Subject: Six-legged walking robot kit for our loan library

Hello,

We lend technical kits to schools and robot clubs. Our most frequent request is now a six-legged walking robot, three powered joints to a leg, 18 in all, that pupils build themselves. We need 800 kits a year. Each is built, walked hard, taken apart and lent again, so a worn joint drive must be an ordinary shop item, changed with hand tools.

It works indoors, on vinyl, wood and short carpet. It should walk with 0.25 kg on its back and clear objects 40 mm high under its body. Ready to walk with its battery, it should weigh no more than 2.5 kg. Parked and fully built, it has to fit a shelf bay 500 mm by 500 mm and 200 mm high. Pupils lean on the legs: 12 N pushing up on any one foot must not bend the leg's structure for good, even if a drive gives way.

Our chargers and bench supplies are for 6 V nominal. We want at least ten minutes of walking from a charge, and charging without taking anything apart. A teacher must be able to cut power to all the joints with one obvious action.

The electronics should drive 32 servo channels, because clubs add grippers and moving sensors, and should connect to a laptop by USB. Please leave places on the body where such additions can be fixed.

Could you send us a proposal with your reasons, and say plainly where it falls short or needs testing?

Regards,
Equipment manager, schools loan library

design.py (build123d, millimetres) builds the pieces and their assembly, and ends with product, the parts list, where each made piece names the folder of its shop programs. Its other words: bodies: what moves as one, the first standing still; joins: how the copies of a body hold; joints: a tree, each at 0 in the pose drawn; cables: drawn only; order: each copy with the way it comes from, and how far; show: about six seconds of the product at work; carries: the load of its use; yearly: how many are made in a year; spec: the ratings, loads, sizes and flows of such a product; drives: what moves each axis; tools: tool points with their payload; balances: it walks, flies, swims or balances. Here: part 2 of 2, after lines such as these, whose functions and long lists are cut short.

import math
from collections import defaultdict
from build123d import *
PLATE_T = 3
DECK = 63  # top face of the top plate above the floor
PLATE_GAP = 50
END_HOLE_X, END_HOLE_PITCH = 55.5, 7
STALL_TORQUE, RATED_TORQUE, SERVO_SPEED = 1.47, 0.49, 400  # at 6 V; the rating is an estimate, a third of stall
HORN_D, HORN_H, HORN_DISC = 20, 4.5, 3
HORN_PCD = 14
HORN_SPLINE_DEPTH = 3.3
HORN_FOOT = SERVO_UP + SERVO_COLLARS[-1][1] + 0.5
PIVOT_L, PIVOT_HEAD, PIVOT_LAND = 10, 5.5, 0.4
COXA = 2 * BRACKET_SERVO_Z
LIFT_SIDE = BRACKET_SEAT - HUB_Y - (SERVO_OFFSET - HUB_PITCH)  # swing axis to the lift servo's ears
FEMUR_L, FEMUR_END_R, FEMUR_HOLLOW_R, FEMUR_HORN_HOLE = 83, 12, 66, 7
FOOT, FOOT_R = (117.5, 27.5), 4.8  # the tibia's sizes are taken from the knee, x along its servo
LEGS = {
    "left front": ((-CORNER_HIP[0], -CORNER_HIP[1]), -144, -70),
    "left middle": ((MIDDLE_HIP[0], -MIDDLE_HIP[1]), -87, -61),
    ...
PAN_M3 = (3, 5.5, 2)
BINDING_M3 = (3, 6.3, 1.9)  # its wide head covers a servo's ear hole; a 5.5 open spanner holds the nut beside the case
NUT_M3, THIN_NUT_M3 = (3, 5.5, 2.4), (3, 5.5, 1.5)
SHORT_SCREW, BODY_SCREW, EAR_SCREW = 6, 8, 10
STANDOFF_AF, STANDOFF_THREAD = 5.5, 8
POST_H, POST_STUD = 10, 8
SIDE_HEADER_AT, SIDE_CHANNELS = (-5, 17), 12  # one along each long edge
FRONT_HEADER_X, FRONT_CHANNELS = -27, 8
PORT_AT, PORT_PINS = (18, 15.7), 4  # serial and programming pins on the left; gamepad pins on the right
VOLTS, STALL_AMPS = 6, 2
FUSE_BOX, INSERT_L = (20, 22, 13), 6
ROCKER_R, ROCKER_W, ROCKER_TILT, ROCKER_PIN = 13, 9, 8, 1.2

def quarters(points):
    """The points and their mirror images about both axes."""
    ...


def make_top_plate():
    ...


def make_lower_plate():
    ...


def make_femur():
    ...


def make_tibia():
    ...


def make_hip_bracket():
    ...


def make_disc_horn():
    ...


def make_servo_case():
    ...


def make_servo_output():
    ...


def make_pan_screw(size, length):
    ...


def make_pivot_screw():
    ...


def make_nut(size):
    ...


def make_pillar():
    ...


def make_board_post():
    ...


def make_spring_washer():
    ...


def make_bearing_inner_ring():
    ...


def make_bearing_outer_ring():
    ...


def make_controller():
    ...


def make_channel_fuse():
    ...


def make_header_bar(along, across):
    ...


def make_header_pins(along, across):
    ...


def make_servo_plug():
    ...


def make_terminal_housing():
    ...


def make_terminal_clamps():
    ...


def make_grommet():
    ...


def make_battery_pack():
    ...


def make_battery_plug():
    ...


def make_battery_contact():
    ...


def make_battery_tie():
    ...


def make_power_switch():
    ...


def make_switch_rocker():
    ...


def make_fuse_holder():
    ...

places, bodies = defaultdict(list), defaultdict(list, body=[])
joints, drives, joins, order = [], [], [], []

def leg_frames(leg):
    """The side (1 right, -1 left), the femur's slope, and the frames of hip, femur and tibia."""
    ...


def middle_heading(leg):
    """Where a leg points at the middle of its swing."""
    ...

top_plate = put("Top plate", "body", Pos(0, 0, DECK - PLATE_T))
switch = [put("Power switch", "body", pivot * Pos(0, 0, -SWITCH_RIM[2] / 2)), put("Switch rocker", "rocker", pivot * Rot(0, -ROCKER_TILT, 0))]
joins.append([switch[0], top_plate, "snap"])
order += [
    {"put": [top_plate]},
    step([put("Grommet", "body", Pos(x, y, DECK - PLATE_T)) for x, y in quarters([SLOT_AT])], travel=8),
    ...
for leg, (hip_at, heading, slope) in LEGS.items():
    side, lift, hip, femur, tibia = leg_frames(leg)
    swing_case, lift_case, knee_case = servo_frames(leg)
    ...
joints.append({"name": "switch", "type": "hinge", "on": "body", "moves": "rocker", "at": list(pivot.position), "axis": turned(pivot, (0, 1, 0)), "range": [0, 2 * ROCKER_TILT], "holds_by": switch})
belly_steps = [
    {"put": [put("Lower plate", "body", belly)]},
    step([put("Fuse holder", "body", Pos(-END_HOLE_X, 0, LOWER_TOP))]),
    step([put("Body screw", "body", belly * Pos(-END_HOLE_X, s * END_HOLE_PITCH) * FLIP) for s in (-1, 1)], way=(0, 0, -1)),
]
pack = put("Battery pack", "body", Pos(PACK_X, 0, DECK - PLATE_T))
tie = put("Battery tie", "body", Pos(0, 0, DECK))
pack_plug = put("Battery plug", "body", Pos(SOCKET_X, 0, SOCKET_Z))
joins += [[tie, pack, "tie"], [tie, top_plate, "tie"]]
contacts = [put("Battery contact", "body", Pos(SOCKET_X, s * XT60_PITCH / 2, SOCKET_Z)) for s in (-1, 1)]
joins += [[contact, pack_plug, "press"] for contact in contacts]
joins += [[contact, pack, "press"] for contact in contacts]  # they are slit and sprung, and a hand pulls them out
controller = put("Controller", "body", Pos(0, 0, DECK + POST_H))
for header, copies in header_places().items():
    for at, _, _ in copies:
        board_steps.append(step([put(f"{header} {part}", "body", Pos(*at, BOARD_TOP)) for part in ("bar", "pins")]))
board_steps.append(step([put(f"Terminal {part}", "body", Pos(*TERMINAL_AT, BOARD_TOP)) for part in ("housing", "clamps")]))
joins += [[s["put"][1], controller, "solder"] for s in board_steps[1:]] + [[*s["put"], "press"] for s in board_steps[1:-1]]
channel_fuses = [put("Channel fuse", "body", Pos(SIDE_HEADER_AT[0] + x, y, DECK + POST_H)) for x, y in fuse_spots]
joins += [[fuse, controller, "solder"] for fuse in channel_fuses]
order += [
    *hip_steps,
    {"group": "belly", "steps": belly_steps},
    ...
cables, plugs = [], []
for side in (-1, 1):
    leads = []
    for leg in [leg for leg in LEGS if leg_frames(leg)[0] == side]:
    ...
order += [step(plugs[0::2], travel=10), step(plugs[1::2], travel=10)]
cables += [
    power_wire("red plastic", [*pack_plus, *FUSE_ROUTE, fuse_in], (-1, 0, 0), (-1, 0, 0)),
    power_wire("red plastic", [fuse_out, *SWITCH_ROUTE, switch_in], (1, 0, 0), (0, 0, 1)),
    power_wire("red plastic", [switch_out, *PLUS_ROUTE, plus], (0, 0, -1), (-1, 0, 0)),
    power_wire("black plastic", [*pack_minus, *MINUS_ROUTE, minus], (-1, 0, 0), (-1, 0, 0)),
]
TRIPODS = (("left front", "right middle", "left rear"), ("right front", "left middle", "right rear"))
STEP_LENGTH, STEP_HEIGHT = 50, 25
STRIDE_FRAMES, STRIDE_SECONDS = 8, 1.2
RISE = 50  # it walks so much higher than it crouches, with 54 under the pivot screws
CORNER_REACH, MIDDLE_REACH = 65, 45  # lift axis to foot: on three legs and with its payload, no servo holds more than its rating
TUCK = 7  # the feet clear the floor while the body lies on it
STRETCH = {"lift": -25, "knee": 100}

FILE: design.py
def reach_for(leg, up, forward=0, reach=None):
    """The three joint values that put a foot so far up from its height in the crouch, and forward from its place in the walking stance."""
    (_, heading, slope), (side, lift), shin = LEGS[leg], leg_frames(leg)[:2], Vector(FOOT)
    foot = Vector(FEMUR_L, 0).rotate(Axis.Z, lift) + shin.rotate(Axis.Z, slope)
    aside = side * (LIFT_SIDE - PLATE_T / 2)  # the tibia's plane passes beside the swing axis
    reach = reach or (MIDDLE_REACH if leg.endswith("middle") else CORNER_REACH)
    plan = Vector(COXA + reach, aside).rotate(Axis.Z, middle_heading(leg)) - Vector(forward, 0)
    stand = Vector(math.sqrt(plan.length**2 - aside**2), aside)

    def angles(out, high):
        span = math.hypot(out, high)
        at_hip = math.acos((FEMUR_L**2 + span**2 - shin.length**2) / (2 * FEMUR_L * span))
        at_knee = math.acos((FEMUR_L**2 + shin.length**2 - span**2) / (2 * FEMUR_L * shin.length))
        return Vector(math.degrees(math.atan2(high, out) + at_hip), math.degrees(at_knee))

    change = angles(stand.X - COXA, foot.Y + up) - angles(foot.X, foot.Y)
    swing = math.degrees(math.atan2(stand.cross(plan).Z, stand.dot(plan))) - heading
    return {f"{leg} swing": round(swing, 1), f"{leg} lift": round(change.X, 1), f"{leg} knee": round(change.Y, 1)}


def place_feet(legs, up, seconds, reach=None):
    return {"move": {joint: angle for leg in legs for joint, angle in reach_for(leg, up, reach=reach).items()}, "seconds": seconds}


def gait(frame):
    """One frame of the walk. A tripod swings forward in an arch while the other pushes back evenly; at frame 0 the first is at the top of its arch."""
    move = {}
    for k, tripod in enumerate(TRIPODS):
        phase = (2 * frame / STRIDE_FRAMES + 0.5 + k) % 2
        up, ahead = (math.sin(math.pi * phase), -math.cos(math.pi * phase)) if phase < 1 else (0, 3 - 2 * phase)
        for leg in tripod:
            move |= reach_for(leg, up * STEP_HEIGHT - RISE, ahead * STEP_LENGTH / 2)
    return move


show = [
    {"move": {"switch": 2 * ROCKER_TILT}, "seconds": 0.1},
    place_feet(LEGS, TUCK, 0.5, CORNER_REACH),
    *[place_feet(LEGS, -up, 0.35, CORNER_REACH) for up in (RISE / 2, RISE)],
    *[place_feet(("left middle", "right middle"), up - RISE, 0.2) for up in (STEP_HEIGHT, 0)],
    {"move": gait(0), "seconds": 0.25},
    *[{"move": gait(frame + 1), "seconds": STRIDE_SECONDS / STRIDE_FRAMES, "steady": True} for frame in range(2 * STRIDE_FRAMES)],
    {"move": {f"{leg} {joint}": angle for leg in TRIPODS[0] for joint, angle in STRETCH.items()}, "seconds": 0.8},
    {"move": gait(0), "seconds": 0.8},
    place_feet(TRIPODS[0], -RISE, 0.25),
]

if __name__ == "__main__":
    def copies(name, piece):
        return [at * piece for at in places[name]]

    short_screw = make_pan_screw(PAN_M3, SHORT_SCREW)
    assembly = Compound(children=[
        *copies("Lower plate", make_lower_plate()),  # Lower plate
        *copies("Top plate", make_top_plate()),  # Top plate
        *copies("Hip bracket", make_hip_bracket()),  # Hip bracket
        *copies("Femur", make_femur()),  # Femur
        *copies("Tibia", make_tibia()),  # Tibia
        *copies("Disc horn", make_disc_horn()),  # Disc horn
        *copies("Controller", make_controller()),  # Controller
        *copies("Servo case", make_servo_case()),  # Servo case
        *copies("Servo output", make_servo_output()),  # Servo output
        *copies("Bearing inner ring", make_bearing_inner_ring()),  # Bearing inner ring
        *copies("Bearing outer ring", make_bearing_outer_ring()),  # Bearing outer ring
        *copies("Pivot screw", make_pivot_screw()),  # Pivot screw
        *copies("Spring washer", make_spring_washer()),  # Spring washer
        *copies("Pivot nut", make_nut(NUT_M3)),  # Pivot nut
        *copies("Ear screw", make_pan_screw(BINDING_M3, EAR_SCREW)),  # Ear screw
        *copies("Ear nut", make_nut(NUT_M3)),  # Ear nut
        *copies("Horn screw", short_screw),  # Horn screw
        *copies("Frame screw", short_screw),  # Frame screw
        *copies("Body screw", make_pan_screw(PAN_M3, BODY_SCREW)),  # Body screw
        *copies("Black screw", short_screw),  # Black screw
        *copies("Bracket nut", make_nut(THIN_NUT_M3)),  # Bracket nut
        *copies("Pillar", make_pillar()),  # Pillar
        *copies("Board post", make_board_post()),  # Board post
        *copies("Side header bar", make_header_bar(SIDE_CHANNELS, 3)),  # Side header bar
        *copies("Side header pins", make_header_pins(SIDE_CHANNELS, 3)),  # Side header pins
        *copies("Front header bar", make_header_bar(3, FRONT_CHANNELS)),  # Front header bar
        *copies("Front header pins", make_header_pins(3, FRONT_CHANNELS)),  # Front header pins
        *copies("Port header bar", make_header_bar(2, PORT_PINS)),  # Port header bar
        *copies("Port header pins", make_header_pins(2, PORT_PINS)),  # Port header pins
        *copies("Terminal housing", make_terminal_housing()),  # Terminal housing
        *copies("Terminal clamps", make_terminal_clamps()),  # Terminal clamps
        *copies("Servo plug", make_servo_plug()),  # Servo plug
        *copies("Battery pack", make_battery_pack()),  # Battery pack
        *copies("Battery plug", make_battery_plug()),  # Battery plug
        *copies("Battery contact", make_battery_contact()),  # Battery contact
        *copies("Grommet", make_grommet()),  # Grommet
        *copies("Battery tie", make_battery_tie()),  # Battery tie
        *copies("Power switch", make_power_switch()),  # Power switch
        *copies("Switch rocker", make_switch_rocker()),  # Switch rocker
        *copies("Fuse holder", make_fuse_holder()),  # Fuse holder
        *copies("Channel fuse", make_channel_fuse()),  # Channel fuse
    ])


def m3(male, start, end, x=0, y=0):
    return {"male": male, "d": 3, "pitch": 0.5, "from": [x, y, start], "to": [x, y, end]}


def bought(name, material, finish, grams, *threads):
    return {"bought": name, "material": material, "finish": finish, "grams": grams, **({"threads": list(threads)} if threads else {})}


def sheet_piece(folder):
    return {"folder": folder, "material": "aluminium 5052-H32", "finish": "black anodised"}


SERVO = "hobby servo standard 60 g, digital, brass gears 310:1, potentiometer, 180 deg, 1.47 N m at 6 V"
BEARING = "flanged ball bearing F693ZZ, 3 x 8 x 4"
M3_SCREW = "pan head screw M3x6, cross recess, JIS B 1111, with locking patch"
PLUG_XT60 = "XT60 plug, 2 poles, 30 A, 60 A peak"
SWITCH = "rectangular rocker switch 31 x 14, snap-in, 1-pole, 30 A 12 V DC"
TERMINAL = "terminal block, 3 poles, pcb 5.00 mm, 2.5 mm2, 250 V, 24 A"
HEADERS = {"Side header": (SIDE_CHANNELS, 3, "black"), "Front header": (FRONT_CHANNELS, 3, "black"), "Port header": (PORT_PINS, 2, "yellow")}

product = {
    "name": "18-DOF aluminium hexapod robot",
    "yearly": 800,
    "pieces": {
        "Lower plate": sheet_piece("lower_plate"),
        "Top plate": sheet_piece("top_plate"),
        "Hip bracket": sheet_piece("hip_bracket"),
        "Femur": sheet_piece("femur"),
        "Tibia": sheet_piece("tibia"),
        "Disc horn": bought("servo disc horn 25T, aluminium, 20 across, 4 x M3 on 14", "aluminium", "aluminium", 2.4, *[m3(False, HORN_H, HORN_H - HORN_DISC, x, y) for x, y in quarters([(HORN_PCD / 2, 0), (0, HORN_PCD / 2)])]),
        "Controller": {"folder": "controller", "material": "FR4", "finish": "#123f80 plastic"},
        "Servo case": bought(SERVO, "pa6, glass-filled", "black plastic", 59),
        "Servo output": bought(SERVO, "brass", "brass", 1, m3(False, HORN_FOOT + HORN_SPLINE_DEPTH, HORN_FOOT + HORN_SPLINE_DEPTH - SHORT_SCREW)),
        "Bearing inner ring": bought(BEARING, "bearing steel", "steel", 0.3),
        "Bearing outer ring": bought(BEARING, "bearing steel", "steel", 0.6),
        "Pivot screw": bought("countersunk screw M3x10, cross recess, ISO 7046", "steel", "nickel", 0.6, m3(True, -2, -PIVOT_L)),
        "Spring washer": bought("spring lock washer M3, DIN 7980, square section, 3.1 x 5.6 x 1", "zinc steel", "zinc steel", 0.1),
        "Pivot nut": {"bought": "ISO4032 M3"},
        "Ear screw": bought("binding head screw M3x10, cross recess, JIS B 1111, with locking patch", "steel", "nickel", 0.85, m3(True, 0, -EAR_SCREW)),
        "Ear nut": {"bought": "ISO4032 M3"},
        "Horn screw": bought(M3_SCREW, "steel", "nickel", 0.6, m3(True, 0, -SHORT_SCREW)),
        "Frame screw": bought(M3_SCREW, "steel", "nickel", 0.6, m3(True, 0, -SHORT_SCREW)),
        "Body screw": bought("pan head screw M3x8, cross recess, JIS B 1111, with locking patch", "steel", "nickel", 0.7, m3(True, 0, -BODY_SCREW)),
        "Black screw": bought(M3_SCREW + ", black", "steel", "blackened steel", 0.6, m3(True, 0, -SHORT_SCREW)),
        "Bracket nut": {"bought": "ISO4035 M3"},
        "Pillar": bought("hexagon standoff M3 x 50, female-female, 5.5 across flats, aluminium", "aluminium", "black anodised", 3.2, m3(False, 0, STANDOFF_THREAD), m3(False, PLATE_GAP, PLATE_GAP - STANDOFF_THREAD)),
        "Board post": bought("male-female hexagon standoff M3 x 10 + 8, 5.5 across flats, brass", "brass", "brass", 2.2, m3(True, 0, -POST_STUD), m3(False, POST_H, POST_H - SHORT_SCREW)),
        **{f"{name} bar": bought(f"pin header {rows}x{n}, 2.54 mm pitch, straight, 3 A", "pbt, glass-filled", f"{colour} plastic", 0.02 * n * rows) for name, (n, rows, colour) in HEADERS.items()},
        **{f"{name} pins": bought(f"pin header {rows}x{n}, 2.54 mm pitch, straight, 3 A", "brass, tinned", "tin", 0.04 * n * rows) for name, (n, rows, _) in HEADERS.items()},
        "Channel fuse": bought("resettable fuse PPTC, surface-mounted, size 1812, holds 2 A, trips at 4 A, 8 V, 100 A", "FR4", "black plastic", 0.04),
        "Terminal housing": bought(TERMINAL, "pa66", "#2f9be0 plastic", 0.8),
        "Terminal clamps": bought(TERMINAL, "brass, tinned", "tin", 1.9),
        "Servo plug": bought("servo plug, JR type, 3 poles, 2.54 mm, 3 A", "pbt", "black plastic", 0.4),
        "Battery pack": bought("NiMH battery pack, 5 high-rate cells 2/3A, 6 V 1.6 Ah, 24 A (15 C), with XT60 socket", "NiMH cells in a PVC sleeve", "black plastic", 120),
        "Battery plug": bought(PLUG_XT60, "pa66", "black plastic", 1.5),
        "Battery contact": bought(PLUG_XT60, "brass", "brass", 1),
        "Battery tie": bought("cable tie 7.6 x 150, releasable, nylon, 220 N", "pa66", "black plastic", 2),
        "Grommet": bought("oval grommet for a 16 x 8 slot in 3 mm sheet", "rubber EPDM", "black rubber", 0.4),
        "Power switch": bought(SWITCH, "pa66", "black plastic", 6),
        "Switch rocker": bought(SWITCH, "pa66", "black plastic", 1.2),
        "Fuse holder": bought("fuse holder 30 A with M3 brass inserts, and mini blade fuse 20 A 32 V", "pa66", "black plastic", 7, *[m3(False, 0, INSERT_L, y=s * END_HOLE_PITCH) for s in (-1, 1)]),
    },
    "bodies": dict(bodies),
    "joins": joins,
    "joints": joints,
    "drives": drives,
    "balances": True,
    "cables": cables,
    "order": order,
    "show": show,
    "tools": [{"on": top_plate, "at": [0, 0, DECK], "payload_kg": 0.25}],
    "carries": [{"on": [top_plate], "newtons": 2.5}],
    "spec": {
        "grams": 2130,
        "volts": VOLTS,
        "loads": [
            *[{"joint": f"left middle {joint}", "newton_metres": STALL_TORQUE} for joint in ("swing", "lift", "knee")],
            # A proof load for the leg's plates, not for its servos: half the laden robot on one foot. Spread so wide, it stands on all six.
            {"on": "Tibia-2", "newtons": 12, "way": [0, 0, 1], "at": list((leg_frames("left middle")[4] * Pos(*FOOT)).position)},
        ],
    },
}
